Small assembly shops that pick, place and press in light parts need a four-axis SCARA robot arm for the bench. A specialist maker will sell it through dealers, about 1,000 a year. The dealers install, set up and repair it at the customer's with hand tools. Arm and control cabinet should reach the dealer for at most 9,000 euros, of which about 3,000 may go into making the arm.

The cabinet exists. It holds four servo drives and the stop circuit, and connects through one 42-way rectangular connector of size 10 B. Customers' programs are written for the ranges and speeds below. Grippers clamp on a shaft end of 20 mm h7, 30 mm long, with a 14 mm bore. They need three 6 mm air lines and 12 signal wires, plugged in on the outer arm. M8 screws from under the bench hold the robot down. It works indoors, dry, at 5 to 40 °C, two shifts a day. The load must not sink when power fails. Wiring and stops follow IEC 60204-1.

| Target | Value |
|---|---|
| Reach | 600 mm |
| Inner working radius, in front | at most 180 mm |
| Payload; its inertia about the shaft | 6 kg; up to 0.12 kg m² |
| Lift stroke; pressing force | 200 mm; 100 N |
| Range of shoulder, elbow, roll | ±132°, ±150°, ±360° |
| Speed of shoulder, elbow, lift, roll | 375°/s, 600°/s, 1,111 mm/s, 2,000°/s |
| Repeatability | ±0.02 mm |
| Foot on the bench (connector may overhang) | at most 220 x 180 mm |
| Headroom above the bench | at most 900 mm |
| Mass | at most 25 kg |
| Supply | 220 V, 620 W |

## Design

## Two links that fold to 163 mm

Reach fixes the sum of the links, and the inner radius limits their difference. At 150° of elbow, 325 + 275 mm folds to 163 mm. At 600 mm, ±0.02 mm is only 7 seconds of arc at the shoulder, so play in the gearing rules out most reducers.

| Choice | Taken | Rejected, and why |
|---|---|---|
| Links | 325 + 275 mm | 350 + 250 mm folds only to 183 mm. 300 + 300 mm raises the payload's inertia about the elbow from 0.45 to 0.54 kg m² |
| Hinge gearing | strain wave units | a planetary unit with 1 minute of play moves the tool 0.17 mm |
| Elbow motor | in the forearm, shaft down | under the inner arm, whose underside is at 177 mm, a 118 mm motor would hang 59 mm over the bench |
| Lift and roll | one shaft with screw and spline tracks, and two turning nuts | a screw beside a spline shaft needs a second long shaft and a travelling carriage |
| Lines to the forearm | conduit over the arm | the reducers' centres are filled by 14 mm motor shafts; hollow joints need offset motors and larger reducers |
| Links' form | cast | the inner arm from solid starts as a 6.7 kg block |

## What each axis needs and gets

I aim for full speed in 0.2 s with one axis moving, and in 0.15 s for the lift, whose ramps would otherwise take 222 mm, more than its stroke. The forearm is taken as 10 kg, centred 0.1 m beyond the elbow, with 0.13 kg m² about its own centre, an estimate to be tested; rotors and inner arm come on top.

| Axis | Drive | Speed at 5,000 rpm | Needed | Available |
|---|---|---|---|---|
| Shoulder | 400 W, 80:1 | 375°/s | 4.2 kg m² x 6.5 / 0.2 = 137 N m | 178 N m peak, 80 rated |
| Elbow | 400 W, 50:1 | 600°/s | 0.8 kg m² x 10.5 / 0.2 = 42 N m | 73 N m peak, 33 rated |
| Lift | 200 W, 66:44 belt, 20 mm lead | 1,111 mm/s | 6.6 kg x (9.8 + 7.4) = 114 N | 810 N peak, 270 rated |
| Roll | 100 W, two belts, 13.95:1 | 2,150°/s | 0.12 x 34.9 / 0.2 = 21 N m | 12 N m peak, 4.23 rated |

Roll misses my aim: with the largest load it takes 0.35 s. Full speed within its 720° of travel takes at least 0.12 x 34.9² / 12.6 = 11.6 N m. At 12 N m the two ramps need 698°. At 10 N m, about what a 15 mm belt bears, they would need 838°, and roll would reach only about 1,850°/s. Whether the motor gives 12 N m up to full speed has to be confirmed.

The reducers, not the motors, limit the hinges: 1.27 N m x 80 is already 102 N m. One motor type therefore serves both, which also saves the dealers a spare.

Payload, forearm and arm tilt the shoulder by about 83 N m. Across its 82 mm roller race that is a pair of 1 kN forces; the tilting moment that the reducer's maker allows there must be confirmed. Through the inner arm's pockets, an 8 mm deck and two 7 mm walls have a section modulus of about 7,500 mm³, so the stress is 11 MPa.

## One shaft that lifts and turns

The quill is 20 mm across and 394 mm long. The upper nut drives its screw track and the lower one its spline. Turning the spline nut alone would also screw the quill up or down, so the lift motor follows the roll. Both together ask 5,500 rpm of it, and it may run to 6,000.

The belts have a 3 mm pitch and bear 20 N for each mm of width. At 12 N m the last roll belt pulls 12 / 0.0344 = 349 N, so it is 18 mm wide and bears 360 N. The drive's current limit guards that thin margin, except when mains fail and the drive shorts the motor's windings: the belt's pull in that case has to be worked out. As 18 mm isn't a stock width, this belt and its small pulley are made to order. The lift belt runs close above and leaves it the room: at its motor's peak it pulls 1.92 / 0.021 = 91 N, so it is only 6 mm wide and bears 120 N. The first roll belt is 9 mm wide.

## Holding the load, and stopping a runaway

The load and quill put 65 N x 20 mm / 2π = 0.21 N m on the screw nut, or 0.14 N m on the lift motor. Its brake holds 0.62 N m. The roll motor needs a brake too, or the quill would screw itself down through the held nut. The hinges carry no weight about their axes and have no brakes, which saves cost.

At the shoulder, a sleeved M16 screw under the arm meets one of two heads on the base's deck, at 100 mm radius. The heads sit 7 mm deep in close counterbores, which take the shear. The sleeve touches at 132.5°. Stretched out, the arm carries ½ x 4.2 x 6.5² = 89 J at full speed. An estimated 55 J reaches the sleeve, with 27 kN, because the forearm swings on at the elbow; this is still to be tested. The arm then comes to rest about 3° short of the conduit's fitting on the base, which is 45 mm across; a 51 mm swivel would leave only 1°. The elbow has a steel block that meets a sleeved M16 bolt. Collars on the quill land on urethane sleeves 1 to 1.5 mm past the stroke.

## Pieces for 1,000 arms a year

| Pieces | Material | Process | What it asks of the shape |
|---|---|---|---|
| Base, inner arm, forearm frame | aluminium A356 | gravity die casting, milling | draft, 1.5 mm stock on machined faces; a sand core in the base |
| Forearm cover, belt cover | ABS | injection moulding | 2.5 and 2 mm walls, draft |
| Shoulder and motor flanges, nut holder, layshaft housing, spacers | aluminium 6061-T6 | turning | round profiles; holes and flats follow |
| Large pulleys | aluminium 6061-T6 | turning from toothed bar | separate flange under a rolled lip |
| Layshaft, brake hub, collars | steel C45 | turning | flats and slits milled after |
| Elbow stop | steel C45 | milling | plain block |
| Arm cover, elbow cap, user panel, pulley flanges | aluminium 5052-H32 | laser cutting; the arm cover's grooves milled | flat |
| Panel brackets | steel S355 | laser cutting, bending | open bends |
| Motor plates, harness anchors | steel S235 | laser cutting; some bent | threads in the sheet |
| Rear panel, floor plate, connector bracket, board carrier, wave washers | steel DC01 | laser cutting; some bent | flat, or open bends |
| Two circuit boards | FR4 | etching, populating | plain rectangles |

Bought are the motors, reducers, quill with nuts, belts, small pulleys, bearings, brake, connectors and conduit.

## Twelve lines over the elbow

Three motor cables, three encoder cables, the brake supply, the user cable, an earth and three air tubes run through a 34 mm conduit from behind the shoulder to the elbow's axis. A clip at each end grips them in a rubber insert, so that pull and twist stay off the plugs. The joints twist the harness by an estimated 240° in about a metre, so its cables are robot cables rated for 360° a metre.

## Building it, and repairing it at the customer's

The shoulder motor, on its flange, drops into the base, followed by reducer and arm. The forearm frame joins the arm through its reducer, then takes the elbow motor, spline nut, layshaft and roll motor. The lift motor slides 5 mm toward the quill, so that the screw nut's pulley passes down through the slack belt. The quill then goes in from above. Harness and covers follow.

For service, the rear panel draws off 120 mm with its lines connected, which gives access to plugs and encoder cell. A 6 mm pin through reamed holes resets the zeros of shoulder and elbow, and a gauge located in another hole sets the quill.

## Check against the brief

| Target | Verdict |
|---|---|
| Reach, inner radius | met: 600 mm; 163 mm in front |
| Payload and inertia | within the drives' peak torques with one axis moving; ramps lengthen when several move, and roll is slow at 0.12 kg m²; mean torque over a cycle to be tested |
| Stroke, pressing force | met: 200 mm, from 157 mm above the bench's top to 43 mm below it, so the lowest part needs an opening or the bench's edge; 270 N rated |
| Shoulder and roll range | met: ±132°, ±360°; roll is limited by software only |
| Elbow range | missed in part: with the shoulder past 105° on the same side, the conduit limits it to 145°. To clear the folded forearm it would have to stand about 22 mm nearer the shoulder, in the inner arm's way, so I ask the buyer: does any customer's program fold further there? |
| Speeds | met by gearing at shoulder, elbow and lift; not shown for roll: with the largest load it needs 698° of its 720° to reach full speed and stop again, the inertia of rotor, pulleys and quill has still to be added, and whether its motor gives 12 N m up to that speed has to be confirmed |
| Repeatability | to be tested |
| Foot | met: 198 x 160 mm |
| Headroom | conduit's crown about 700 mm up with the arm forward, and an estimated 770 mm with it swung back; to be tested |
| Mass | met: 21.5 kg |
| Supply | 220 V motors; average power to be tested |
| Shaft end, air, signals, connector, M8 screws | met |
| Load held without power | missed for the up to 20 ms in which the two brakes close: a load at rest can sink by up to ½ x 9.8 x 0.02² = 2 mm, so the cabinet must keep the torque of both lift and roll on until then. Met once they are closed, with 0.62 N m against 0.14 on the lift motor; how far the load drops while they close is to be tested |
| IEC 60204-1, temperature, two shifts | to be tested; the quill has no bellows, so dry rooms only |
| Hand-tool service | belts, cell and zeros provided for; to be tried by dealers |
| Cost | not costed, so neither the 3,000 euros for making the arm nor the 9,000 with its cabinet is shown; quotes must settle both. Cast links, one hinge motor type, catalogue small pulleys for two of the belts and brakeless hinges serve it |

Other weak spots: the last roll belt has 3% in hand at peak, with nothing allowed for two shifts of reversals. Its life must be worked out with its maker; if that falls short, it needs a wider belt and the room for it. In a full-speed crash at the shoulder, the stops' seats bear an estimated 31 kN against 27 kN. What catches a runaway arm should bear about twice the estimated force, so this need is missed: taller stops must replace the screws' heads, in deeper seats. How the base is to hold them has to be worked out. Its deck is 7 mm thick, the bosses under it leave only 4 mm of wall round such a seat, and the harness's anchor stands less than 2 mm from one of them, on the side to which the stop is pushed. After a full-speed crash the stop sleeves must be renewed, and at the elbow the bolt and block too. Whether those two stop the forearm at all, and what a crash puts on the hinges' bearings, must still be calculated. The controller must hold the elbow to its 145° beside the conduit, and keep the tool 50 mm clear of the base and the connector's hood.

The model that follows doesn't have the taller shoulder stops yet. I won't release it until they are in, the cabinet holds the load until the brakes have closed, the open sums, quotes and tests above are done and the buyer has accepted the elbow's limit.

design.py (build123d, millimetres) builds the pieces and their assembly, and ends with product, the parts list, where each made piece names the folder of its shop programs. Its other words: bodies: what moves as one, the first standing still; joins: how the copies of a body hold; joints: a tree, each at 0 in the pose drawn; couples: gears, screws, belts and cables; cables: drawn only; order: each copy with the way it comes from, and how far; show: about six seconds of the product at work; stands: false if it is held, hung or bolted down; mounted: what a wall, door or bench holds; yearly: how many are made in a year; spec: the ratings, loads, sizes and flows of such a product; drives: what moves each axis; tools: tool points with their payload; unit: two parts of one bought reducer or screw. Part 1 of 4:

FILE: design.py
"""Four-axis SCARA robot, 600 mm reach, 6 kg payload."""

import math
from collections import namedtuple
from functools import cache

from build123d import *


# ---- Axes ----
INNER_LINK, OUTER_LINK = 325, 275
SHOULDER_POSE, ELBOW_POSE = 29, -42
SHOULDER_RANGE, ELBOW_RANGE, ROLL_RANGE = 132, 150, 360
STROKE, LIFT_POSE = 200, 29
SHOULDER_RATIO, ELBOW_RATIO, LEAD = 80, 50, 20
ARM_Z, FOREARM_Z = 177, 242  # undersides of the links; each link's heights count from there

# ---- Shop sizes ----
LEAD_IN = 0.5
EDGE_BREAK = 0.4  # on the castings' machined edges that a hand meets
STOCK, CAST_DRAFT, MOULD_DRAFT = 1.5, 1.5, 1
PITCH = {3: 0.5, 4: 0.7, 5: 0.8, 6: 1, 8: 1.25, 10: 1.5, 12: 1.75, 16: 2, 32: 1.5}
CLEAR = {3: 3.4, 4: 4.5, 5: 5.5, 10: 11}
COUNTERBORE = {3: (6, 3.3), 4: (8, 4.4), 5: (10, 5.3), 10: (17, 10.3)}
POINT = math.tan(math.radians(20))  # of a 140 degree drill, for each mm of radius
DOWN, UP = (0, 0, -1), (0, 0, 1)
CUT = Mode.SUBTRACT

Holes = namedtuple("Holes", "spots way d depth kind through sink", defaults=("drill", True, None))


def polar(r, angle, centre=(0, 0)):
    return centre[0] + r * math.cos(math.radians(angle)), centre[1] + r * math.sin(math.radians(angle))


def circle_of(d, count, start=0, centre=(0, 0)):
    return [polar(d / 2, start + 360 * k / count, centre) for k in range(count)]


def pairs(xs, y):
    return [(x, side * y) for x in xs for side in (-1, 1)]


def level(spots, z):
    return [(x, y, z) for x, y in spots]


def rise(height, angle):
    return height * math.tan(math.radians(angle))


def tapped(spots, way, size, depth, through=False):
    return Holes(spots, way, size, depth, "tap", through)


def reamed(spots, way, d, depth, through=False):
    return Holes(spots, way, d, depth, "ream", through)


def apart(r, distance):
    """The angle between two spots that lie a distance apart on a circle."""
    return 2 * math.degrees(math.asin(distance / 2 / r))


def screw_holes(spots, way, size, depth, sunk=False):
    return Holes(spots, way, CLEAR[size], depth, sink=COUNTERBORE[size] if sunk else None)


def drilled_depth(holes):
    """How deep the full diameter of a blind hole is drilled, its thread or reamed length included."""
    return holes.depth + {"tap": 3 * PITCH.get(holes.d, 0), "ream": 1, "drill": 0}[holes.kind]


def drill_size(holes):
    return {"tap": round(holes.d - PITCH.get(holes.d, 0), 2), "ream": holes.d - 0.2, "drill": holes.d}[holes.kind]


# ---- Belts: 3GT, which bears 20 N of pull for each mm of width ----
BELT_PITCH, BELT_WIDTH, BELT_BACK, CORD_DEPTH = 3, 9, 1.26, 0.38
SPLINE_BELT_WIDTH, LIFT_BELT_WIDTH = 18, 6  # at their motors' peaks they are pulled with 349 and 91 N
FLANK_R, FLANK_AT, CROWN_R, TIP_EDGE, GROOVE_PLAY = 1.52, 0.61, 0.85, 0.25, 0.01  # the 3GT tooth, and the room on each side of it in a groove
BELT_ROOM, PULLEY_RIM = 0.8, 1
PULLEY_FACE, SPLINE_PULLEY_FACE, LIFT_PULLEY_FACE = BELT_WIDTH + BELT_ROOM, SPLINE_BELT_WIDTH + BELT_ROOM, LIFT_BELT_WIDTH + BELT_ROOM
NUT_TEETH, SCREW_TEETH, LIFT_TEETH, LAY_SMALL_TEETH, LAY_LARGE_TEETH, ROLL_TEETH = 72, 66, 44, 20, 62, 16
LIFT_BELT, SPLINE_BELT, ROLL_BELT = 561, 285, 264
LIFT_BELT_Z, SPLINE_BELT_Z, ROLL_BELT_Z = 44, 29.5, -6
HUB_D, HUB_LENGTH, SMALL_SHAFT, FLAT = 20, 8, 8, 0.5
# The small pulley of each pair is a catalogue part with two flanges, the spline belt's in a width made to order. The large one is turned from toothed bar, and has a flange under its belt only.
BELT_FLANGE_T, LIP_T, LIP_OVER, LIP_H = 0.8, 0.9, 0.8, 0.4  # the flange, and the pulley's lip that is rolled over it


def pitch_radius(teeth):
    return teeth * BELT_PITCH / math.tau


def tip_radius(teeth):
    return round(pitch_radius(teeth) - CORD_DEPTH, 2)


def centres(length, large, small):
    """The distance at which a belt of that length is taut on two pulleys."""
    a, b = pitch_radius(large), pitch_radius(small)
    free = length - math.pi * (a + b)
    return round((free + math.sqrt(free**2 - 8 * (a - b) ** 2)) / 4, 1)


QUILL_X = -OUTER_LINK
LIFT_X = QUILL_X + centres(LIFT_BELT, SCREW_TEETH, LIFT_TEETH)
LAY_X = QUILL_X + centres(SPLINE_BELT, NUT_TEETH, LAY_SMALL_TEETH)
ROLL_X = LAY_X + centres(ROLL_BELT, LAY_LARGE_TEETH, ROLL_TEETH)
NOSE = (QUILL_X, 0)

Servo = namedtuple("Servo", "side length flange pilot spigot bolts shaft reach encoder")
SERVO_400, SERVO_200, SERVO_100 = Servo(60, 118, 6, 50, 3, 70, 14, 30, 28), Servo(60, 92, 6, 50, 3, 70, 14, 30, 28), Servo(40, 116, 5.5, 30, 2.5, 46, 8, 25, 24)
KEY_SIDE, KEY_LENGTH, KEY_AT, KEY_TOP, KEYWAY_TOP = 5, 20, 18, 9, 9.3  # DIN 6885
SOCKET_OUT, PLUG_OUT, PLUG_SIDE, PLUG_Y, PLUG_GRIP = 3, 12, 12, 8, 0.02
MOTOR_BOLTS = circle_of(SERVO_400.bolts, 4, 45)
ROLL_MOTOR_BOLTS = circle_of(SERVO_100.bolts, 2, 45)

# ---- Strain wave reducers, sizes 25 and 20; heights from the input face ----
Reducer = namedtuple("Reducer", "outside spigot ring bolts screw flex race output length output_bolts output_screw")
SIZE_25, SIZE_20 = Reducer(107, 85, 25, 96, 4, 63, 82, 86, 41, 75, 5), Reducer(93, 72, 18, 82, 3, 52, 70, 70, 33, 62, 4)
RING_SCREWS, OUTPUT_SCREWS, REDUCER_SPIGOT, SPLINE_WIDTH, OUTPUT_FLOOR = 12, 8, 3, 9, 6
SPIGOT_RELIEF = 0.1  # each reducer seats on its bolted face, and its spigot ends so far off the floor of the recess
WAVE_HUB_D, WAVE_BOLTS, WASHER_T = 28, circle_of(21, 3, 60), 3
CORD, SQUEEZED, SEAL_GROOVE = 1.5, 1.2, 2.1
INPUT_SEAL, OUTPUT_SEAL, SPIGOT_SEAL, MOTOR_SEAL = 66, 44, 61.5, 54
FLANGE_D, FLANGE_T, FLANGE_SPIGOT, FLANGE_SPIGOT_H, REDUCER_WEB = 90, 7, 64, 8, 10
FLANGE_BOLTS = [polar(39.5, angle) for angle in (75, 105, 255, 285)]
REDUCER_AT = FLANGE_T + REDUCER_WEB  # from the motor's face
DOWEL_D, DOWEL_DEPTH, DOWEL_ANGLE = 4, 5, 15  # a dowel clocks each reducer's fixed ring, and one its output ring
# The spigots centre the rings, so the dowels are diamond pins, pressed in with a relieved side toward the axis: a hole may lie 0.07 nearer to its spigot or further from it.
DIAMOND_D, DIAMOND_LAND, DIAMOND_ANGLE, DOWEL_PRESS = 3.97, 0.8, 30, 0.02  # the head is e7 and the shank p6, both in H7 holes
DOWEL_OUT = 6.8  # each stands on the floor of its hole; in a fixed ring its head ends 0.2 under the bearing ring, which shuts it in
ZERO_PIN = 6  # reamed holes that a setting pin lines up, to give the encoders their zero

# ---- Stops: screws of grade 12.9 with urethane sleeves ----
# Shoulder: a screw under the arm meets one of two on the base's deck. All three heads sit in close counterbores, which take the shear.
# The sleeve touches at 132.5 degrees. A runaway at full speed with 6 kg puts up to 55 J into it, which at a modulus of 150 MPa squeezes 7 of its 11 mm with 27 kN:
# the arm comes to rest at 136.5 degrees. Each seat bears 31 kN, and the arm would reach the conduit's fitting at 139.9 degrees.
STOP_R, STOP_SCREW, STOP_HEAD, STOP_SINK, STOP_L, STOP_BUFFER_D, OVERTRAVEL = 100, 16, 24, 7, 20, 46, 0.5
STOP_SEAT = STOP_HEAD + 0.2
STOP_SPARE = 17  # two sleeved screws in the spare holes, in place of the middle one, take so many degrees off the range on each side
DECK_STOPS = [polar(STOP_R, side * (180 - SHOULDER_RANGE - OVERTRAVEL - apart(STOP_R, (STOP_BUFFER_D + STOP_HEAD) / 2))) for side in (-1, 1)]
ARM_STOPS = [polar(STOP_R, 180 + k * STOP_SPARE) for k in (0, -1, 1)]
# Elbow: a steel block, let into the forearm's underside, meets a sleeved bolt on the arm 1 degree past the range.
ELBOW_STOP_R, ELBOW_BOLT, ELBOW_BOLT_HEAD, ELBOW_BUFFER_D, ELBOW_STOP_DECK, ELBOW_STOP_BOSS = 63, 16, 24, 32, 22, 16.5
BLOCK_X, BLOCK_L, BLOCK_W, BLOCK_H, BLOCK_CORNER, BLOCK_SINK, BLOCK_SCREW = -61, 27, 29, 14, 4.5, 3, 10

# ---- Base ----
BASE_R, BASE_HALF, BASE_BLEND, BASE_BACK, BASE_H, BASE_WALL = 64, 61, 45, 136, 167, 8
RING_D, RING_Z = 128, 175
FOOT_FRONT, FOOT_HALF, FOOT_T = -62, 80, 9  # the flat of the foot's front runs up the wall
FOOT_DRAFT, FOOT_ROOT = 1, 2  # the foot's top falls toward both sides, and meets the wall in a fillet
FOOT_EDGE_END = 26  # the break of the foot's front edge runs out so far from the middle, beside the wall
BASE_FLOOR, BASE_CEILING, SHOULDER_BORE, SHOULDER_PAD_T, STOP_BOSS_D = 12, 160, 84, 12, 32
SHOULDER_REDUCER_Z = RING_Z - REDUCER_SPIGOT
SHOULDER_MOTOR_Z = SHOULDER_REDUCER_Z - REDUCER_AT
SHOULDER_BOLTS, SHOULDER_DOWEL, SHOULDER_DOWEL_DEPTH = circle_of(SIZE_25.bolts, RING_SCREWS), polar(SIZE_25.bolts / 2, DOWEL_ANGLE), 7
SHOULDER_ZERO = (43, 54)  # the arm's hole stands over it at -90 degrees
HATCH_R, HATCH_HALF, HATCH_END = 47, 36, 100
FLOOR_PLATE_R, FLOOR_PLATE_END, FLOOR_PLATE_T, FLOOR_RECESS = 50, 108, 2, 4.5
FLOOR_SCREWS = pairs((36, 100), 43)
MOUNTS, MOUNT_BOSS_D, MOUNT_BOSS_H = [*pairs([-40], 40), *pairs([120], 52)], 17, 28  # M8 from under the bench
DOWELS = pairs([45], 56)
BASE_EARTH, EARTH_BOSS_W, EARTH_BOSS_L, SPOT_FACE = (120, 0, 32), 16, 10, 10  # the earth lugs lie on spot faces that are kept free of paint
WINDOW_W, WINDOW_H, REAR_Z, REAR_W, REAR_H, REAR_T = 90, 136, 92, 114, 146, 2  # the window reaches up to the deck, for a spanner on the conduit's locknut
REAR_SCREWS = [(y, REAR_Z + z) for y, z in pairs((-51, 51), 56)]
REAR_LUG_L, REAR_LUG_PAST = 16, 7  # each of these screws has a lug inside the corner, which is cored out between them
CONDUIT_X, CONDUIT_D, CONDUIT_THREAD, CONDUIT_BORE = 113, 34, 32, 27  # M32 x 1.5
CONDUIT_HOLE, CONDUIT_MOUTH, LOCKNUT_AF, LOCKNUT_H = CONDUIT_THREAD + 0.5, CONDUIT_D + 0.6, 36, 5  # both fittings stand in plain holes, and don't turn while their locknuts are tightened
ARCH_Z = 466
LANES = circle_of(20.6, 9) + circle_of(7.6, 3, 20)  # of the cables in the conduit, seen from above at the base
LANE_SIZES, INSERT_D, INSERT_H, INSERT_SLIT = (6, 6, 6, 4, 6, 4, 3, 4, 4, 5.5, 5.5, 5.5), 35.4, 10, 0.2
BASE_HOLES = {
    "mounts": tapped(level(MOUNTS, 0), UP, 8, 18),
    "dowels": reamed(level(DOWELS, 0), UP, 6, 8),
    "earth": Holes([(BASE_EARTH[0] + STOCK, *BASE_EARTH[1:])], (-1, 0, 0), 4, EARTH_BOSS_L + STOCK, "tap", sink=(SPOT_FACE, STOCK)),
    "floor plate": tapped(level(FLOOR_SCREWS, FLOOR_RECESS), UP, 4, BASE_FLOOR - FLOOR_RECESS, True),
    "reducer": tapped(level(SHOULDER_BOLTS, BASE_H), DOWN, 4, SHOULDER_PAD_T, True),
    "flange's dowel": reamed(level([SHOULDER_DOWEL], BASE_H), DOWN, DOWEL_D, SHOULDER_DOWEL_DEPTH),
    "zero": reamed(level([SHOULDER_ZERO], BASE_H), DOWN, ZERO_PIN, 8),
    "stops": Holes(level(DECK_STOPS, BASE_H), DOWN, STOP_SCREW, STOP_SINK + STOP_L + 1, "tap", sink=(STOP_SEAT, STOP_SINK)),
    "conduit": Holes([(CONDUIT_X, 0, BASE_H)], DOWN, CONDUIT_HOLE, BASE_H - BASE_CEILING),
    "rear panel": tapped([(BASE_BACK, y, z) for y, z in REAR_SCREWS], (-1, 0, 0), 4, 10),
}

# ---- What holds the cables ----
Clip = namedtuple("Clip", "d wall width reach screw")  # a P-clip; its screw stands reach from the loop's middle
CELL_CLIP, HARNESS_CLIP, LEAD_CLIP, WIRE_CLIP = Clip(14.3, 1.2, 12, 13, 3), Clip(34, 1.5, INSERT_H, 23, 4), Clip(11, 1.2, 10, 11, 3), Clip(2.5, 1.2, 8, 7, 3)
ANCHOR_D, ANCHOR_T, ANCHOR_LEG_W, ANCHOR_DROP, ANCHOR_L = 40, 3, 11, 15, 21  # under each locknut; its leg carries the clip that squeezes the harness in a rubber insert
PANEL_DRAW = 120  # every line to the rear panel lies in a loop that lets the panel be drawn so far off

# ---- Rear panel; places as (y, z) ----
INLET_Z, INLET_L, INLET_W, INLET_H, INLET_CUT = 73, 73, 43, 29, (35, 60)  # Han 10 B bulkhead housing
INLET_SCREWS = [(y, INLET_Z + z) for y, z in pairs((-16, 16), 41.5)]
HOOD_STRAIGHT, HOOD_H, HOOD_END, GLAND_AF, GLAND_H = 13, 51, 50, 36, 34
REAR_AIR, REAR_DSUB, CELL_AT = [(34, z) for z in (38, 58, 78)], (34, 116), (-26, 58)
EARTH_STUDS = [(-34, z) for z in (113, 125, 137)]  # one for each protective conductor: inlet, base, forearm
SHELF_Z, SHELF_FRONT, SHELF_HALF, SHELF_TOP, SHELF_LOW = 103, 108, 22, 121, 55  # the bracket on which the harness is plugged in, from the front
Inline = namedtuple("Inline", "spot size")  # the spot as (z, y)
POWER_INLINE, BRAKE_INLINE, INLINE_BELOW, INLINE_ABOVE, INLINE_PLUG = Inline((65, 0), (10, 26)), Inline((84, -8), (6, 12)), 11, 8, 12
PANEL_THREAD, FITTING_INSIDE = 12, 18  # M12 x 1
DSUB_CUT, DSUB_SHELL, DSUB_POSTS, DSUB_INSIDE = (11.4, 28.8), (7.8, 24.7), pairs([0], 16.65), 9  # D-sub DA-15, mounted from behind
CELL_L, CLIP_SPOT = 50, (CELL_AT[0] - CELL_CLIP.reach, CELL_AT[1])
ENCODER_BOARD_X, ENCODER_BOARD, BOARD_T, STANDOFF_D, STANDOFF_H = 73, (50, 68), 1.6, 4.2, 8
ENCODER_BOARD_SCREWS = pairs((-20.5, 20.5), 29.5)
ENCODER_SOCKETS = {"J1": (-15, -12), "J2": (-15, 12), "J3": (-5, -12), "J4": (-5, 12), "trunk": (7, 0), "cell": (18, -14), "spare": (18, 14)}

# ---- Inner arm ----
ARM_H, ARM_HALF, ARM_HEAD_R, ARM_KINK, ARM_BLEND, ARM_EDGE = 47, 48.5, 60, -100, 200, 0.8
ARM_DRAFT = 1
ELBOW = (-INNER_LINK, 0)
ARM_BORE, ARM_BORE_H, ARM_PILOT_H = 110, 32, 4
ELBOW_REDUCER_Z = REDUCER_SPIGOT  # in the forearm
ELBOW_RECESS = ELBOW_REDUCER_Z + SPIGOT_RELIEF
ELBOW_SEAT_Z = FOREARM_Z + ELBOW_REDUCER_Z - SIZE_20.length - ARM_Z
ELBOW_WELL_D, ELBOW_WELL_H, ELBOW_CAP_D, ELBOW_CAP_T, ELBOW_CAP_RECESS, CAP_BOSS_D = 77, 25, 82, 2, 4.5, 16
ELBOW_CAP_SEAT = ELBOW_CAP_D + 0.6
TRUSS, TRUSS_HALF, RIB, ARM_DECK = (-114, -157, -200, -243), 44.5, 6, 8
STOP_BAY_END, STOP_BAR_END = -280, -79  # of the pocket under the elbow's stop bolt, and of the bar that takes the shoulder's
ARM_COVER_T, STRIP_HALF, STRIP_END, STRIP_NECK, STRIP_FLARE, COVER_SETBACK = 2, 30, -252, -94, -62, 1.6
CROSS_X, CROSS_W, CROSS_DEPTH = -172, 3, 0.8
ARM_COVER_BREAK = 0.2  # on its upper edges and those of the grooves
STUDS, STUD_HOLE = [(-68, -27), (-157, -12), (-230, -16)], 3
ARM_PAD_END, ARM_PAD_H = -266, 1  # the raised face round the elbow
ARM_PAD_TOP = ARM_H + ARM_PAD_H
ARM_ZERO, ZERO_BOSS_W = (-SHOULDER_ZERO[1], SHOULDER_ZERO[0]), 18  # the boss guides the setting pin through the arm's whole depth
ZERO_PORT, PLUG_HEAD_D, PLUG_HEAD_T, PLUG_L = 7.5, 10, 0.6, 8  # the pin passes the cover through a port with a plug
ARM_STOP = polar(ELBOW_STOP_R, 0, ELBOW)
ELBOW_ZERO = (54, 22)  # from the elbow's axis; both links' holes line up with the arm stretched out
ARM_HOLES = {
    "shoulder": screw_holes(level(circle_of(SIZE_25.output_bolts, OUTPUT_SCREWS, 22.5), ARM_H), DOWN, 5, ARM_H - ARM_BORE_H - ARM_PILOT_H, True),
    "elbow": screw_holes(level(circle_of(SIZE_20.output_bolts, OUTPUT_SCREWS, 22.5, ELBOW), ELBOW_SEAT_Z), DOWN, 4, ELBOW_SEAT_Z - ELBOW_WELL_H),
    "shoulder dowel": reamed([(SIZE_25.output_bolts / 2, 0, ARM_H)], DOWN, DOWEL_D, ARM_H - ARM_BORE_H - ARM_PILOT_H, True),
    "elbow dowel": reamed([(SIZE_20.output_bolts / 2 - INNER_LINK, 0, ELBOW_SEAT_Z)], DOWN, DOWEL_D, ELBOW_SEAT_Z - ELBOW_WELL_H, True),
    "shoulder zero": reamed(level([ARM_ZERO], 0), UP, ZERO_PIN, ARM_H, True),
    "elbow zero": reamed([(ELBOW_ZERO[0] - INNER_LINK, ELBOW_ZERO[1], ARM_PAD_TOP)], DOWN, ZERO_PIN, ELBOW_STOP_DECK + ARM_PAD_H, True),
    "shoulder stops": Holes(level(ARM_STOPS, 0), UP, STOP_SCREW, STOP_SINK + STOP_L + 3, "tap", False, (STOP_SEAT, STOP_SINK)),
    "elbow stop": tapped(level([ARM_STOP], ARM_H), DOWN, ELBOW_BOLT, ELBOW_STOP_DECK, True),
    "cover": screw_holes(level(STUDS, ARM_H), DOWN, 3, ARM_DECK),
    "cap": tapped(level([ELBOW], ELBOW_CAP_RECESS), UP, 4, 10),
}

# ---- Quill and its nuts: 20 mm ball screw spline ----
QUILL_D, QUILL_BORE, QUILL_L, QUILL_Z, TOOL_LENGTH, SEAT_Z, SEAT_ANGLE = 20, 14, 394, -114, 30, 12, -57
COLLAR_D, COLLAR_T, COLLAR_FLAT, COLLAR_SLIT = 41, 10, 15.5, 1.5
SLIT_SAW_D, SLIT_PAST = 100, 15  # the stop collar's slit runs on beyond its bore, so far past the axis
Clamp = namedtuple("Clamp", "x seat length")  # of a collar's M4 screw
STOP_CLAMP = Clamp(14, 5.5, 16)
TOP_CLAMP = Clamp(11, 9, 25)  # this one passes through a notch in the quill, so that the collar can't slip off
STOP_COLLAR_AT, STOP_COLLAR_TURN, TOP_COLLAR_TURN = 34, -17, -26
NUT_BODY, NUT_FLANGE, NUT_FLANGE_T, NUT_BOLTS, NUT_HUB, NUT_NOSE = 56, 72, 6, circle_of(64, 6), 43.5, 32
SPLINE_NUT_L, SCREW_NUT_L, NUT_NOSE_L = 58, 46, 15
QUILL_BUFFER_D, QUILL_BUFFER_L = 43, 20  # a urethane sleeve on each nut's nose meets the collar just past the stroke, and gives 4 mm at full speed
SPLINE_PULLEY_BOLTS, SCREW_PULLEY_BOLTS = circle_of(36, 6), circle_of(31, 6, 30)
NUT_PULLEY_BORE, NUT_PULLEY_WELL, SCREW_PULLEY_WELL, NUT_PULLEY_WEB, NUT_PULLEY_PILOT, PILOT_BOSS_D = 22, 47, 42, 4.7, 2, 50
SPLINE_FACE_Z, SCREW_FACE_Z = 23, 46.5  # where the pulleys bear on the nuts
SPLINE_PULLEY_Z, SCREW_PULLEY_Z = SPLINE_BELT_Z - SPLINE_PULLEY_FACE / 2, LIFT_BELT_Z - LIFT_PULLEY_FACE / 2
HOLDER_D, HOLDER_T, HOLDER_SPIGOT, HOLDER_SPIGOT_H, HOLDER_BOLTS = 88, 12, 73, 2, circle_of(80, 4)
HOLDER_RECESS = 69  # over the screw pulley's teeth

# ---- Forearm frame ----
NOSE_R, TAIL_R, SIDE_R, BAND_H, BAND_DRAFT, BAND_EDGE = 55, 66, 1700, 50, 2.5, 2
FRAME_WALL, FRAME_FLOOR, PAD_Z, ELBOW_PAD_Z, ELBOW_PAD_D = 9, 8, 10, ELBOW_REDUCER_Z + REDUCER_WEB, 92
FLUTES = [*pairs([-241.5], 46), *(polar(52.5, side * 73) for side in (-1, 1))]
FLUTE_R, FLUTE_FLOOR, FLUTE_BOSS_D, FLUTE_SEAT_D, FLUTE_SEAT_H = 9, 3, 11, 13, 2
POST_W, POST_INSIDE, POST_END = 12, 35.5, 45.5
LIFT_SLOTS, LIFT_BOSS_W, LIFT_BOSS_Y = pairs((-20, 4), 48), 14, 41
JACK_PINS, JACK_PIN_D, JACK_PIN_L, JACK_PIN_DEPTH = pairs([20], 48), 5, 30, 12  # the lift belt's tension screws bear on them
BRACKET_FOOT, BRACKET_SCREWS, BRACKET_BOSS_Y = (-22, 2), pairs((-16.5, -3.5), 51.5), 47.5
LAY_SLOTS, LAY_PAD, LAY_HOLE_D, SLOT_TRAVEL = pairs([0], 26), (28, 70), 43, 4
ROLL_SLOTS, ROLL_PLATE, ROLL_HOLE_D, ROLL_PLATE_T = pairs((-12, 12), 33), (44, 80), 26, 5
# The brake board stands upright on a carrier, above the belts and beside them
BRAKE_BOARD_X, BRAKE_BOARD_Z, BRAKE_BOARD, BRAKE_BOARD_SCREWS = -182, 104, (24, 56), pairs([0], 23.5)
CARRIER_Y, CARRIER_T, CARRIER_TOE, CARRIER_FOOT, CARRIER_SCREWS = -38, 2, -53, (-194, -164), [(-187, -48), (-174, -48)]
CARRIER_EDGE = [(CARRIER_FOOT[0], 140), (-176, 160), (-128, 160), (-128, 140), (CARRIER_FOOT[1], 120)]  # as (x, z)
CARRIER_BOSS = (-193, -168, -42)
BRAKE_SOCKETS = {name: (-8.5, y) for name, y in (("lift", -19), ("roll", -9.5), ("supply", 1), ("button", 14))}
FOREARM_EARTH = (50.5, 0)
QUILL_ZERO = (-321, 0)  # locates the gauge that sets the quill's end face and flat, for the zeros of lift and roll
EARS, EAR_D, EAR_BLEND = [*pairs([QUILL_X], 37.5), *pairs([-152], 38)], 11, 3


def moved(spots, x):
    return [(u + x, v) for u, v in spots]


FRAME_HOLES = {
    "reducer": screw_holes(level(circle_of(SIZE_20.bolts, RING_SCREWS), ELBOW_PAD_Z), DOWN, 3, ELBOW_PAD_Z, True),
    "motor flange": tapped(level(FLANGE_BOLTS, ELBOW_PAD_Z), DOWN, 4, ELBOW_PAD_Z, True),
    "spline nut": tapped(level(moved(NUT_BOLTS, QUILL_X), PAD_Z), DOWN, 4, PAD_Z, True),
    "tensioned plates": tapped(level(moved(LAY_SLOTS, LAY_X) + moved(ROLL_SLOTS, ROLL_X), PAD_Z), DOWN, 4, PAD_Z, True),
    "posts": tapped(level(moved(HOLDER_BOLTS, QUILL_X) + moved(LIFT_SLOTS, LIFT_X) + BRACKET_SCREWS + CARRIER_SCREWS, BAND_H), DOWN, 4, 11),
    "cover": tapped(level(FLUTES, BAND_H - FLUTE_SEAT_H), DOWN, 4, 11),
    "stop": tapped([(BLOCK_X, 0, BLOCK_SINK)], UP, BLOCK_SCREW, ELBOW_STOP_BOSS - BLOCK_SINK, True),
    "dowel": reamed([(*polar(SIZE_20.bolts / 2, -DOWEL_ANGLE), 0)], UP, DOWEL_D, DOWEL_DEPTH),
    "zeros": reamed(level([ELBOW_ZERO, QUILL_ZERO], 0), UP, ZERO_PIN, 8),
    "tension pins": reamed(level(moved(JACK_PINS, LIFT_X), BAND_H), DOWN, JACK_PIN_D, JACK_PIN_DEPTH),
    "earth": tapped(level([FOREARM_EARTH], 0), UP, 4, ELBOW_PAD_Z, True),
    "belt cover": tapped(level(EARS[:2], 0), UP, 3, 8),
    "belt cover, rear": tapped(level(EARS[2:], 0), UP, 3, PAD_Z, True),
}
ELBOW_MOTOR_Z = ELBOW_REDUCER_Z + REDUCER_AT

# ---- Lift drive and layshaft ----
LIFT_PLATE_FRONT, LIFT_PLATE_BACK, LIFT_PLATE_HALF, PLATE_T, TAB_W, TAB_TOP, JACK_Z, PLATE_BEND = -31, 36, 54, 4, 12, 21, 14, 4
LIFT_MOTOR_Z, ROLL_MOTOR_Z = BAND_H + PLATE_T, PAD_Z + ROLL_PLATE_T
BRAKE_D, BRAKE_H, BRAKE_EAR_T, BRAKE_BOLTS, SPACER_D, SPACER_L = 56, 14, 4, circle_of(68, 2, 90), 7, 17
BRAKE_HUB_D, BRAKE_HUB_AF, BRAKE_HUB_ROUND, BRAKE_HUB_L = 24, 19, 10, 17
SHOULDER_D, SHOULDER_AT = 17, 3.5  # of the 14 mm motor shafts
LIFT_PULLEY_L = LIFT_MOTOR_Z - SHOULDER_AT - SCREW_PULLEY_Z
LIFT_SLACK = 5  # the motor slides so far toward the quill; the belt then goes over the screw pulley's flange, which takes 4.3
BEARING_BORE, BEARING_D, BEARING_W, BEARING_RING, BEARING_GAP = 12, 32, 10, 18.4, 3.5  # 6201
LAY_BODY_D, LAY_FLANGE_D, LAY_FLANGE_T, LAY_BOTTOM, LAY_TOP, LAY_BEARING_Z, LAY_LIP_D = 38, 66, 5, -8.7, 20, -6, 27
CIRCLIP_D, CIRCLIP_T = 33.7, 1.2  # DIN 472
PRELOAD_D, PRELOAD_BORE, PRELOAD_H, PRELOAD_T = 31.5, 25, 1.2, 0.4  # the wave spring over the upper bearing, as fitted
LAY_COLLAR_D, WHEEL_WELL_D, WHEEL_WELL_H, WHEEL_LIP_D = 16, 41, 8.3, 44  # the lower bearing reaches into the wheel
LAYSHAFT_Z, LAYSHAFT_TOP = -19, 47

# ---- Forearm cover ----
COVER_INSET, COVER_DRAFT, COVER_WALL, COVER_TOP, COVER_EDGE = 6.5, 3, 2.5, 198, 5
KNEE_X, KNEE_R, SLOPE, BEVEL_Z, BEVEL, CREASE_R = -130, 60, 22.5, 168, 15, 15
NECK_D, NECK_TOP, NECK_BORE, NECK_DRAFT, BLEND = 48, 175, 42.5, 0.6, 1.5

# ---- Belt cover ----
TRAY_WALL, TRAY_DEPTH, TRAY_HALF, TRAY_SHOULDER, TRAY_END, TRAY_END_HALF, TRAY_DRAFT = 2, 15, 34.5, -146, -116, 22, 3
STEP_D, STEP_DEPTH, KEEL_HALF, KEEL_END, KEEL_DEPTH = 61, 28, 24, -192, 24
BOSS_D, BOSS_DEPTH, BOSS_BORE = 57.5, 44, 44
TRAY_CORNER, LEDGE_CORNER = TRAY_WALL / 2, 0.8  # the inside radius where its walls meet, and a smaller one at the narrow ledge round the boss

# ---- User panel, its brackets and the conduit fitting ----
PANEL_FRONT, PANEL_BACK, PANEL_HALF, PANEL_T, PANEL_TOP, PANEL_GAP = -94, 38, 35, 3, 199.5, 0.5
PANEL_AIR, PANEL_BUTTON, PANEL_DSUB = [(-56, -15), (-56, 15), (-35, 15)], (-35, -15), (-75, 0)
PANEL_SCREWS = [*pairs([-88], 20), *pairs([21], 17)]
BRACKET_T, BRACKET_HALF, BRACKET_TOE, BRACKET_TONGUE, TONGUE_HALF = 3, 35, 55.5, 27, 23
BRACKET_TOP = PANEL_TOP - PANEL_T
BRACKET_FRONT, BRACKET_GAP, BRACKET_WINDOW = -93, 0.5, (-83, -25, 23)
BRACKET_EDGE = {  # the legs' front edges, as (x, z); the left one carries a clip, and the right one lets the lift motor's cables out
    -1: [(BRACKET_FRONT, 184), (-80, 154), (BRACKET_FOOT[0], 75)], 1: [(BRACKET_FRONT, 184), (-60, 170), (BRACKET_FOOT[0], 75)],
}
# The seats of the P-clips, each with its screw above (1) or below it: two for the four lines that run forward, one for the lift brake's lead
CLIP_SEATS = [((-72, BRACKET_T - BRACKET_HALF, 158), 1), ((-136, CARRIER_Y, 158), -1), ((-170, CARRIER_Y, 60), 1)]
FITTING_AF, FITTING_HEX_H, FITTING_D, FITTING_H, FITTING_THREAD_L = 41, 14.5, 45, 36.5, 15


# ---- Features that the pieces share ----
def broken(points):
    """A profile of (r, z) corners; a third number breaks that corner with a chamfer."""
    out = []
    for before, corner, after in zip([points[-1], *points], points, [*points[1:], points[0]]):
        if len(corner) == 2:
            out.append(corner)
            continue
        for other in (before, after):
            share = corner[2] / math.dist(corner[:2], other[:2])
            out.append(tuple(a + (b - a) * share for a, b in zip(corner[:2], other[:2])))
    return out


def spun(points):
    return Solid.revolve(Face(Wire.make_polygon([(r, 0, z) for r, z in broken(points)])), 360, Axis.Z)


def turn(points, spots=((0, 0),), mode=Mode.ADD):
    """Revolves a profile about an upright axis at each spot."""
    with Locations(*spots):
        add(spun(points), mode=mode)


def drum(d, z0, z1, spots=((0, 0),), mode=Mode.ADD):
    turn([(0, z0), (d / 2, z0), (d / 2, z1), (0, z1)], spots, mode)


def seat(d, mouth, floor, spots=((0, 0),)):
    """A bore with a lead-in at its mouth."""
    way = math.copysign(LEAD_IN, floor - mouth)
    turn([(0, mouth), (d / 2 + LEAD_IN, mouth), (d / 2, mouth + way), (d / 2, floor), (0, floor)], spots, CUT)


def prism(sketch, z0, z1, taper=0, mode=Mode.ADD):
    """Extrudes a sketch from z0 to z1; with taper it narrows on the way."""
    faces = [Pos(0, 0, z0) * (face if face.normal_at().Z * (z1 - z0) > 0 else -face) for face in sketch.faces()]
    extrude(Sketch(faces), abs(z1 - z0), taper=taper, mode=mode)


def boss(sketch, top, bottom, draft=CAST_DRAFT, mode=Mode.ADD):
    """A cast or moulded feature that has the sketch's size at its top and spreads toward its root."""
    prism(Sketch([Face(face.outer_wire().offset_2d(rise(abs(top - bottom), draft))) for face in sketch.faces()]), bottom, top, draft, mode)


def cored(sketch, mouth, floor, r):
    """A cast pocket: 2 degrees of draft, and its floor filleted."""
    with BuildPart() as plug:
        prism(sketch, mouth, floor, 2)
        fillet(plug.edges().filter_by_position(Axis.Z, floor - 0.01, floor + 0.01), r)
    return plug.part


def cut_holes(*patterns):
    for holes in patterns:
        r, depth = holes.d / 2, holes.depth
        mouth = [(r, 0)]
        if holes.sink:
            wide, deep = holes.sink
            mouth = [(wide / 2, 0), (wide / 2, deep), (r, deep)] if deep else [(wide / 2, 0), (r, wide / 2 - r)]
        floor = [(0, depth)]
        if not holes.through:
            core, bottom = drill_size(holes) / 2, drilled_depth(holes)
            floor = [(core, depth), (core, bottom)] * (holes.kind != "drill") + [(0, bottom + core * POINT)]
        with Locations(*(Plane(spot, z_dir=holes.way).location for spot in holes.spots)):
            add(spun([(0, 0), *mouth, (r, depth), *floor]), mode=CUT)


def border(faces):
    """The edges round a group of faces."""
    edges = [edge for face in faces for edge in face.edges()]
    return [edge for edge in edges if sum(edge.is_same(other) for other in edges) == 1]


def oblong(x0, x1, y0, y1, r):
    with BuildSketch() as sketch:
        with Locations(((x0 + x1) / 2, (y0 + y1) / 2)):
            RectangleRounded(abs(x1 - x0), abs(y1 - y0), r) if r else Rectangle(abs(x1 - x0), abs(y1 - y0))
    return sketch.sketch


def discs(d, spots=((0, 0),)):
    with BuildSketch() as sketch:
        with Locations(*spots):
            Circle(d / 2)
    return sketch.sketch


def hexagon(across, turned=0):
    with BuildSketch() as sketch:
        RegularPolygon(across / 2, 6, major_radius=False, rotation=turned)
    return sketch.sketch


def slots(spots, size, slack=SLOT_TRAVEL / 2):
    """The piece slides by slack toward -x, and by half the usual travel toward +x."""
    with BuildSketch() as sketch:
        with Locations(*moved(spots, (slack - SLOT_TRAVEL / 2) / 2)):
            SlotCenterToCenter(slack + SLOT_TRAVEL / 2, CLEAR[size])
    return sketch.sketch


def polygon(corners, r=0):
    with BuildSketch() as sketch:
        with BuildLine():
            Polyline(*corners, close=True)
        make_face()
        if r:
            fillet(sketch.vertices(), r)
    return sketch.sketch


def both_sides(half):
    return [*half, *((x, -y) for x, y in reversed(half))]


def d_shape(r, end, corner):
    """Round in front, square behind."""
    with BuildSketch() as sketch:
        with BuildLine():
            Polyline((0, -r), (end, -r), (end, r), (0, r))
            ThreePointArc((0, r), (-r, 0), (0, -r))
        make_face()
        if corner:
            fillet(sketch.vertices().group_by(Axis.X)[-1], corner)
    return sketch.sketch


# ---- Base ----
def hatch_outline():
    with BuildSketch() as sketch:
        Circle(HATCH_R)
        add(oblong(0, HATCH_END, -HATCH_HALF, HATCH_HALF, 3))
    return sketch.sketch


def rear_window():
    return Plane.YZ * oblong(-WINDOW_W / 2, WINDOW_W / 2, REAR_Z - WINDOW_H / 2, REAR_Z + WINDOW_H / 2, 8)


def base_outline(inset, end, corner=0):
    """Round in front, blended into two flat sides."""
    r, half = BASE_R - inset, BASE_HALF - inset
    with BuildSketch() as sketch:
        add(d_shape(r, end, 0))
        add(oblong(-2 * r, 2 * end, -half, half, 0), mode=Mode.INTERSECT)
        fillet([spot for spot in sketch.vertices() if spot.X < 0 and abs(spot.Y) > 1], BASE_BLEND - inset)
        if corner:
            fillet(sketch.vertices().group_by(Axis.X)[-1], corner)
    return sketch.sketch


def base_core():
    """The sand core, with prints through the hatch, the shoulder bore and the rear window."""
    print_l, (earth_x, _, earth_z), stops = 25, BASE_EARTH, BASE_HOLES["stops"]
    with BuildPart() as core:
        prism(base_outline(BASE_WALL, BASE_BACK - BASE_WALL, 4), BASE_FLOOR, BASE_CEILING)
        fillet(core.edges().filter_by(Plane.XY), 3)
        drum(MOUNT_BOSS_D, 0, MOUNT_BOSS_H, MOUNTS, CUT)
        drum(STOP_BOSS_D, BASE_H - stops.depth, BASE_H, DECK_STOPS, CUT)
        drum(2 * BASE_R - BASE_WALL, BASE_H - SHOULDER_PAD_T, BASE_H, mode=CUT)
        drum(3 * ZERO_PIN, BASE_H - SHOULDER_PAD_T, BASE_H, [SHOULDER_ZERO], CUT)
        for y, z in REAR_SCREWS:
            lug = oblong(BASE_BACK - REAR_LUG_L, BASE_BACK, math.copysign(WINDOW_W / 2 + 1, y), math.copysign(BASE_R, y), 3)
            prism(lug, *((0, z + REAR_LUG_PAST) if z < REAR_Z else (z - REAR_LUG_PAST, BASE_H)), mode=CUT)
        prism(hatch_outline(), -print_l, BASE_FLOOR)
        drum(SHOULDER_BORE - 4 * STOCK, BASE_H - SHOULDER_PAD_T, BASE_H + print_l)
        extrude(Pos(BASE_BACK - 3 * BASE_WALL, 0) * rear_window(), 3 * BASE_WALL + print_l, dir=(1, 0, 0))
        earth_boss = Plane.YZ.offset(earth_x - EARTH_BOSS_L) * oblong(-EARTH_BOSS_W / 2, EARTH_BOSS_W / 2, 0, earth_z + EARTH_BOSS_W / 2, 5)
        extrude(earth_boss, EARTH_BOSS_L + STOCK, dir=(1, 0, 0), mode=CUT)
    return core.part


def base_body():
    """The outside as cast. The die parts on the plane of symmetry, so that the walls stand upright."""

    def roof(x0, x1, z0, z1):
        grow = rise(FOOT_HALF, FOOT_DRAFT)
        return extrude(Plane.XZ * oblong(x0 - grow, x1 + grow, z0 - grow, z1 + grow, 0), FOOT_HALF, both=True, taper=FOOT_DRAFT, mode=Mode.PRIVATE)

    with BuildPart() as body:
        prism(base_outline(0, 2 * BASE_BACK), FOOT_T / 2, 2 * BASE_H)
        add(roof(-2 * BASE_R, 3 * BASE_BACK, -2 * STOCK, FOOT_T))
        fillet([edge for edge in body.edges(Select.NEW) if edge.bounding_box().min.Z > FOOT_T], FOOT_ROOT)
        add(roof(FOOT_FRONT - STOCK, BASE_BACK + STOCK, -STOCK, BASE_H + STOCK), mode=Mode.INTERSECT)
    return body.part


def floor_recess():
    return d_shape(FLOOR_PLATE_R + 0.3, FLOOR_PLATE_END + 0.3, 9)


def make_base():
    with BuildPart() as base:
        add(base_body())
        add(base_core(), mode=CUT)
        prism(oblong(FOOT_FRONT, BASE_BACK, -2 * FOOT_HALF, 2 * FOOT_HALF, 0), 0, BASE_H, mode=Mode.INTERSECT)
        prism(floor_recess(), 0, FLOOR_RECESS, mode=CUT)
        underside, *_, deck = base.faces().sort_by(Axis.Z)
        foot_sides = [edge for edge in base.edges().filter_by(Axis.X) if abs(edge.center().Y) > FOOT_HALF - 1]
        chamfer(ShapeList(dict.fromkeys([*underside.edges(), *deck.outer_wire().edges(), *base.faces().sort_by(Axis.X)[-1].edges(), *foot_sides])), EDGE_BREAK)
        for side in (-1, 1):
            with BuildSketch(Plane.XZ.offset(-side * FOOT_EDGE_END)):
                with Locations((FOOT_FRONT, FOOT_T + rise(FOOT_HALF - FOOT_EDGE_END, FOOT_DRAFT))):
                    RegularPolygon(EDGE_BREAK, 4)
            extrude(amount=FOOT_HALF, dir=Vector(0, side, -rise(1, FOOT_DRAFT)).normalized(), mode=CUT)
        seat(SHOULDER_BORE, BASE_H, BASE_H - SHOULDER_PAD_T)
        seat(STOP_SEAT, BASE_H, BASE_H - STOP_SINK, DECK_STOPS)
        cut_holes(*BASE_HOLES.values())
    return base.part


# ---- Inner arm ----
def arm_outline(inset=0):
    half, head = ARM_HALF - inset, ARM_HEAD_R - inset
    bearing = math.degrees(math.atan2(ARM_HALF, ARM_KINK) - math.acos(ARM_HEAD_R / math.hypot(ARM_HALF, ARM_KINK)))
    x, y = polar(head, bearing)
    kink = x - (y - half) / math.tan(math.radians(bearing - 90))
    with BuildSketch() as sketch:
        with BuildLine():
            Polyline((-INNER_LINK, -half), (kink, -half), (x, -y))
            ThreePointArc((x, -y), (head, 0), (x, y))
            Polyline((x, y), (kink, half), (-INNER_LINK, half))
            ThreePointArc((-INNER_LINK, half), (-INNER_LINK - half, 0), (-INNER_LINK, -half))
        make_face()
        fillet(sketch.vertices().filter_by_position(Axis.X, kink - 1, kink + 1), ARM_BLEND + inset)
    return sketch.sketch


def truss_pockets():
    """Three-cornered pockets between zigzag ribs, which keep the open arm from twisting."""
    nodes = [(x, TRUSS_HALF * (-1) ** (k + 1)) for k, x in enumerate(TRUSS)]
    nodes = [(nodes[0][0], -nodes[0][1]), *nodes, (nodes[-1][0], -nodes[-1][1])]
    with BuildSketch() as sketch:
        for corners in zip(nodes, nodes[1:], nodes[2:]):
            add(Face(polygon(corners).wire().offset_2d(-RIB / 2 - 5, kind=Kind.INTERSECTION).offset_2d(5)))
    return sketch.sketch


def shoulder_pocket():
    """Between the reducer's wall and the bar for the stop screws."""
    with BuildSketch() as sketch:
        add(oblong(STOP_BAR_END, 0, -TRUSS_HALF, TRUSS_HALF, 0))
        Circle(ARM_BORE / 2 + RIB, mode=CUT)
        add(oblong(ARM_ZERO[0] - ZERO_BOSS_W / 2, 0, ARM_ZERO[1] - ZERO_BOSS_W / 2, ARM_HEAD_R, 0), mode=CUT)
        fillet(sketch.vertices(), 4)
    return sketch.sketch


def stop_bay():
    return oblong(STOP_BAY_END, TRUSS[-1] - RIB / 2, RIB / 2 - TRUSS_HALF, TRUSS_HALF - RIB / 2, 5)


def arm_casting():
    low, high = -STOCK, ARM_PAD_TOP + STOCK
    with BuildPart() as arm:
        prism(arm_outline(-rise(STOCK, ARM_DRAFT)), low, high, ARM_DRAFT)
        for pocket in [*truss_pockets().faces(), shoulder_pocket()]:
            add(cored(pocket, low, ARM_H - ARM_DECK, 2), mode=CUT)
        add(cored(stop_bay(), low, ARM_H - ELBOW_STOP_DECK, 2), mode=CUT)
        for spot in ARM_STOPS:
            add(cored(discs(STOP_SCREW - 4, [spot]), low, STOP_SINK + STOP_L, 2), mode=CUT)
        add(cored(discs(ARM_BORE - 2 * STOCK), low, ARM_BORE_H - STOCK, 3), mode=CUT)
        add(cored(discs(ELBOW_WELL_D - 2 * STOCK, [ELBOW]), low, ELBOW_WELL_H - STOCK, 3), mode=CUT)
        boss(discs(CAP_BOSS_D - 2, [ELBOW]), ELBOW_CAP_RECESS - STOCK, ELBOW_WELL_H - STOCK, 2)
        add(cored(discs(SIZE_20.output - 2 * STOCK, [ELBOW]), high, ELBOW_SEAT_Z + STOCK, 3), mode=CUT)
    return arm.part

def make_inner_arm():
    with BuildPart() as arm:
        add(arm_casting())
        drum(3 * INNER_LINK, 0, ARM_PAD_TOP, mode=Mode.INTERSECT)
        chamfer(arm.faces().sort_by(Axis.Z)[-1].outer_wire().edges(), ARM_EDGE + ARM_PAD_H)
        chamfer([edge for wire in arm.faces().sort_by(Axis.Z)[0].wires() if len(wire.edges()) > 1 for edge in wire.edges()], EDGE_BREAK)
        prism(oblong(ARM_PAD_END, 2 * ARM_HEAD_R, -2 * ARM_HEAD_R, 2 * ARM_HEAD_R, 0) + discs(ELBOW_BUFFER_D + 2, [ARM_STOP]), ARM_H, ARM_PAD_TOP, mode=CUT)
        seat(ARM_BORE, 0, ARM_BORE_H)
        seat(SIZE_25.output, ARM_BORE_H, ARM_BORE_H + ARM_PILOT_H)
        seat(SIZE_20.output, ARM_PAD_TOP, ELBOW_SEAT_Z, [ELBOW])
        seat(ELBOW_CAP_SEAT, 0, ELBOW_CAP_RECESS, [ELBOW])
        seat(STOP_SEAT, 0, STOP_SINK, ARM_STOPS)
        turn([(CAP_BOSS_D / 2, 0), (ELBOW_WELL_D / 2, 0), (ELBOW_WELL_D / 2, ELBOW_WELL_H), (CAP_BOSS_D / 2, ELBOW_WELL_H)], [ELBOW], CUT)
        cut_holes(*ARM_HOLES.values())
    return arm.part


BLOCK_HOLES = screw_holes([(0, 0, BLOCK_H)], DOWN, BLOCK_SCREW, BLOCK_H, True)


def block_outline(play=0):
    return oblong(-BLOCK_L / 2 - play, BLOCK_L / 2 + play, -BLOCK_W / 2 - play, BLOCK_W / 2 + play, BLOCK_CORNER + play)


def make_elbow_stop():
    """The face at z = 0 lies in the forearm's pocket."""
    with BuildPart() as stop:
        prism(block_outline(), 0, BLOCK_H)
        chamfer(stop.edges().filter_by(Plane.XY), LEAD_IN)
        cut_holes(BLOCK_HOLES)
    return stop.part


CROSS = [[(CROSS_X - side * (STRIP_HALF + CROSS_W), -STRIP_HALF - CROSS_W), (CROSS_X + side * (STRIP_HALF + CROSS_W), STRIP_HALF + CROSS_W)] for side in (-1, 1)]
ARM_COVER_HOLES = Holes(level(STUDS, ARM_COVER_T), DOWN, STUD_HOLE, ARM_COVER_T)


def arm_cover_outline():
    flare = STRIP_HALF + (STRIP_FLARE - STRIP_NECK) * 1.5
    with BuildSketch() as sketch:
        add(arm_outline(COVER_SETBACK))
        add(polygon(both_sides([(STRIP_END, STRIP_HALF), (STRIP_NECK, STRIP_HALF), (STRIP_NECK + (flare - STRIP_HALF) * 1.5, flare), (2 * ARM_HEAD_R, flare)]), 3), mode=Mode.INTERSECT)
        add(discs(ELBOW_BUFFER_D + 4, [ARM_STOP]), mode=CUT)
        add(discs(ZERO_PORT, [ARM_ZERO]), mode=CUT)
    return sketch.sketch


def cross_grooves():
    with BuildSketch() as sketch:
        for _, end in CROSS:
            SlotCenterPoint((CROSS_X, 0), end, CROSS_W)
    return sketch.sketch


def make_arm_cover():
    with BuildPart() as cover:
        prism(arm_cover_outline(), 0, ARM_COVER_T)
        prism(cross_grooves(), ARM_COVER_T, ARM_COVER_T - CROSS_DEPTH, mode=CUT)
        chamfer([edge for face in cover.faces().group_by(Axis.Z)[-1] for edge in face.outer_wire().edges()], ARM_COVER_BREAK)
        cut_holes(ARM_COVER_HOLES)
    return cover.part


# ---- Forearm frame ----
SIDE_X = ((SIDE_R - NOSE_R) ** 2 - (SIDE_R - TAIL_R) ** 2 - OUTER_LINK**2) / (2 * OUTER_LINK)
SIDE_Y = math.sqrt((SIDE_R - TAIL_R) ** 2 - SIDE_X**2)  # the side arcs' centres lie across the arm from them


def forearm_outline(inset=0):
    """Nose, tail and two long arcs that touch both."""
    nose = polar(NOSE_R - inset, math.degrees(math.atan2(SIDE_Y, QUILL_X - SIDE_X)), NOSE)
    tail = polar(TAIL_R - inset, math.degrees(math.atan2(SIDE_Y, -SIDE_X)))
    widest = SIDE_R - inset - SIDE_Y
    with BuildSketch() as sketch:
        with BuildLine():
            ThreePointArc((nose[0], -nose[1]), (SIDE_X, -widest), (tail[0], -tail[1]))
            ThreePointArc((tail[0], -tail[1]), (TAIL_R - inset, 0), tail)
            ThreePointArc(tail, (SIDE_X, widest), nose)
            ThreePointArc(nose, (QUILL_X - NOSE_R + inset, 0), (nose[0], -nose[1]))
        make_face()
    return sketch.sketch


def outward(spot):
    """The direction in which the forearm's side faces at a spot."""
    x, y = spot
    return math.degrees(math.atan2(y, x) if x > 0 else math.atan2(y + math.copysign(SIDE_Y, y), x - SIDE_X))


def frame_posts():
    """Bosses on the wall and the free post: they carry the nut holder, the lift motor, the panel's brackets and the board's carrier."""
    half, reach = POST_W / 2, TAIL_R + 10
    posts = [Pos(NOSE) * Rot(0, 0, angle) * oblong(POST_INSIDE, reach if angle else POST_END, -half, half, 3) for angle in (0, 90, 180, 270)]
    for (x, y), (end, _) in zip(moved(LIFT_SLOTS, LIFT_X), moved(LIFT_SLOTS[:2] + JACK_PINS, LIFT_X)):
        posts.append(oblong(x - LIFT_BOSS_W / 2, end + LIFT_BOSS_W / 2, math.copysign(LIFT_BOSS_Y, y), math.copysign(reach, y), 3))
    posts.append(oblong(*CARRIER_BOSS, -reach, 3))
    return posts + [oblong(*BRACKET_FOOT, side * BRACKET_BOSS_Y, side * reach, 3) for side in (-1, 1)]


def frame_pads():
    return [oblong(x - w / 2, x + w / 2, -h / 2, h / 2, 4) for x, (w, h) in ((LAY_X, LAY_PAD), (ROLL_X, (ROLL_PLATE[0] + SLOT_TRAVEL, ROLL_PLATE[1] + 6)))]


def rooted(sketch, top, draft=CAST_DRAFT):
    """A boss on the frame's floor, filleted at its root."""
    floor = FRAME_FLOOR - 0.1
    with BuildPart() as piece:
        boss(sketch, top, floor, draft)
        prism(Sketch([Face(face.outer_wire().offset_2d(4)) for face in sketch.faces()]), floor - 1, floor)
        fillet([edge for face in piece.faces().filter_by(Plane.XY).group_by(Axis.Z)[1] for wire in face.inner_wires() for edge in wire.edges()], 2)
    return piece.part


def frame_casting():
    low, high = -STOCK, BAND_H + STOCK
    with BuildPart() as room:
        prism(forearm_outline(FRAME_WALL - rise(STOCK, CAST_DRAFT)), high, FRAME_FLOOR, CAST_DRAFT)
        fillet(room.edges().group_by(Axis.Z)[0], 3)
        for post in frame_posts():
            add(rooted(post, high), mode=CUT)
        for spot in FLUTES:
            add(rooted(Pos(spot) * Rot(0, 0, outward(spot)) * oblong(-FLUTE_BOSS_D / 2, 2 * FLUTE_BOSS_D, -FLUTE_BOSS_D / 2, FLUTE_BOSS_D / 2, 5), high), mode=CUT)
        for pad in [*frame_pads(), discs(HOLDER_SPIGOT - 1, [NOSE])]:
            add(rooted(pad, PAD_Z + STOCK, 5), mode=CUT)
        for pad in (discs(ELBOW_PAD_D - 1), oblong(BRACKET_FOOT[0] - 4, TAIL_R, -TAIL_R, TAIL_R, 1)):
            add(rooted(pad, ELBOW_PAD_Z + STOCK, 3), mode=CUT)
        add(rooted(oblong(BLOCK_X - BLOCK_L / 2 - 3, 5 - ELBOW_PAD_D / 2, -22, 22, 8), ELBOW_STOP_BOSS, 3), mode=CUT)
    with BuildPart() as frame:
        prism(forearm_outline(-rise(STOCK, BAND_DRAFT)), low, BAND_H, BAND_DRAFT)
        fillet(frame.edges().group_by(Axis.Z)[-1], BAND_EDGE)
        prism(forearm_outline(FRAME_WALL + 0.3), BAND_H, high, 10)  # what the room leaves of it is stock on the posts
        add(room.part, mode=CUT)
        for d, spot in ((NUT_BODY, NOSE), (FLANGE_SPIGOT, (0, 0))):
            prism(discs(d - 2 * STOCK, [spot]), ELBOW_PAD_Z + STOCK, low, 2, CUT)
    return frame.part


def make_forearm_frame():
    with BuildPart() as frame:
        add(frame_casting())
        drum(3 * OUTER_LINK, 0, BAND_H, mode=Mode.INTERSECT)
        chamfer(frame.faces().sort_by(Axis.Z)[0].outer_wire().edges(), EDGE_BREAK)
        seat(HOLDER_SPIGOT, BAND_H, PAD_Z, [NOSE])
        seat(NUT_BODY, PAD_Z, 0, [NOSE])
        drum(ELBOW_PAD_D, ELBOW_PAD_Z, BAND_H, mode=CUT)
        seat(FLANGE_SPIGOT, ELBOW_PAD_Z, 0)
        seat(SIZE_20.spigot, 0, ELBOW_RECESS)
        for pad in frame_pads():
            prism(Face(pad.wire().offset_2d(0.5)), PAD_Z, PAD_Z + STOCK, mode=CUT)
        drum(LAY_HOLE_D, 0, PAD_Z, [(LAY_X, 0)], CUT)
        drum(ROLL_HOLE_D, 0, PAD_Z, [(ROLL_X, 0)], CUT)
        seat(FLUTE_SEAT_D, BAND_H, BAND_H - FLUTE_SEAT_H, FLUTES)
        drum(SPOT_FACE, ELBOW_PAD_Z, ELBOW_PAD_Z + STOCK, [FOREARM_EARTH], CUT)
        prism(Pos(BLOCK_X, 0) * block_outline(0.05), 0, BLOCK_SINK, mode=CUT)
        cut_holes(*FRAME_HOLES.values())
    return frame.part


# ---- Forearm cover; it has the frame's origin ----
@cache
def hood(wall):
    """The cover's outer body, or with wall the room inside it."""
    top, knee = COVER_TOP - wall, KNEE_X + rise(wall, SLOPE / 2)
    front, bevel_r = QUILL_X - NOSE_R, SIDE_R - COVER_INSET - wall - rise(BEVEL_Z - BAND_H, COVER_DRAFT)
    with BuildPart() as body:
        prism(forearm_outline(COVER_INSET + wall), BAND_H, COVER_TOP + 5, COVER_DRAFT)
        for flank in (-1, 1):
            wedge = Wire.make_polygon([(bevel_r + rise(20, BEVEL), 0, BEVEL_Z - 20), (bevel_r + 20, 0, BEVEL_Z + 40), (bevel_r - rise(40, BEVEL), 0, BEVEL_Z + 40)])
            add(Solid.make_loft([Pos(SIDE_X, -flank * SIDE_Y) * Rot(0, 0, flank * 90 + angle) * wedge for angle in range(-10, 11, 5)]), mode=CUT)
        bevels = [face for face in body.faces() if face.normal_at().Z > math.sin(math.radians(BEVEL - 1)) and face.geom_type != GeomType.PLANE]
        fillet([edge for face in bevels for edge in face.edges() if edge.center().Z < COVER_TOP], CREASE_R - wall)
        with BuildSketch(Plane.XZ) as side:
            Polygon((front, 0), (TAIL_R, 0), (TAIL_R, top), (knee, top), (front, top - rise(knee - front, SLOPE)), align=None)
            fillet(side.vertices().sort_by_distance((knee, top))[0], KNEE_R - wall)
        extrude(amount=2 * TAIL_R, both=True, mode=Mode.INTERSECT)
        fillet(border([face for face in body.faces() if face.normal_at().Z > 0.8]), COVER_EDGE - wall)
        for spot in FLUTES:
            r = FLUTE_R + wall
            flute = Pos(spot) * Rot(0, 0, outward(spot)) * polygon(both_sides([(-r, r - 0.5), (25, r + 2)]), r - 1)
            boss(flute, BAND_H - 1 if wall else BAND_H + FLUTE_FLOOR, COVER_TOP + 5, MOULD_DRAFT, CUT)
        flutes = [face for face in body.faces() if 0 < face.normal_at().Z < math.sin(math.radians(2 * MOULD_DRAFT))]
        fillet([edge for edge in border(flutes) if edge.center().Z > BAND_H + FLUTE_FLOOR / 2], BLEND)
        boss(discs(NECK_BORE if wall else NECK_D, [NOSE]), NECK_TOP, NECK_TOP - 65, NECK_DRAFT)
        if not wall:
            fillet([edge for edge in body.edges(Select.NEW) if edge.center().Z < NECK_TOP - 1], BLEND)
    return body.part


def panel_outline(gap=0):
    with BuildSketch() as sketch:
        add(polygon(both_sides([(PANEL_FRONT, PANEL_HALF), (9, PANEL_HALF), (PANEL_BACK, 20)]), 4))
        if gap:
            offset(amount=gap)
    return sketch.sketch


def cover_pins():
    """What the mould's pins form at each flute: the pocket for the screw's head, and the spigot under it."""
    top, low = BAND_H + FLUTE_FLOOR, BAND_H - FLUTE_SEAT_H
    pocket = [(0, top), (4.3, top), (4.2, top - 2.3), (CLEAR[4] / 2, top - 2.3), (CLEAR[4] / 2 - 0.05, low), (0, low)]
    return pocket, [(0, BAND_H), (FLUTE_SEAT_D / 2 - 0.2, BAND_H), (FLUTE_SEAT_D / 2 - 0.3, low, 0.8), (0, low)]


def make_forearm_cover():
    pocket, spigot = cover_pins()
    with BuildPart() as cover:
        add(hood(0))
        add(hood(COVER_WALL), mode=CUT)
        boss(panel_outline(PANEL_GAP), COVER_TOP, COVER_TOP - COVER_WALL, 2, CUT)
        turn(spigot, FLUTES)
        turn(pocket, FLUTES, CUT)
    return cover.part


# ---- Belt cover under the forearm; it has the frame's origin ----
def root_of(body):
    """The edges at which the lowest tier meets the one above it."""
    return body.faces().filter_by(Plane.XY).sort_by(Axis.Z)[1].inner_wires()[0].edges()
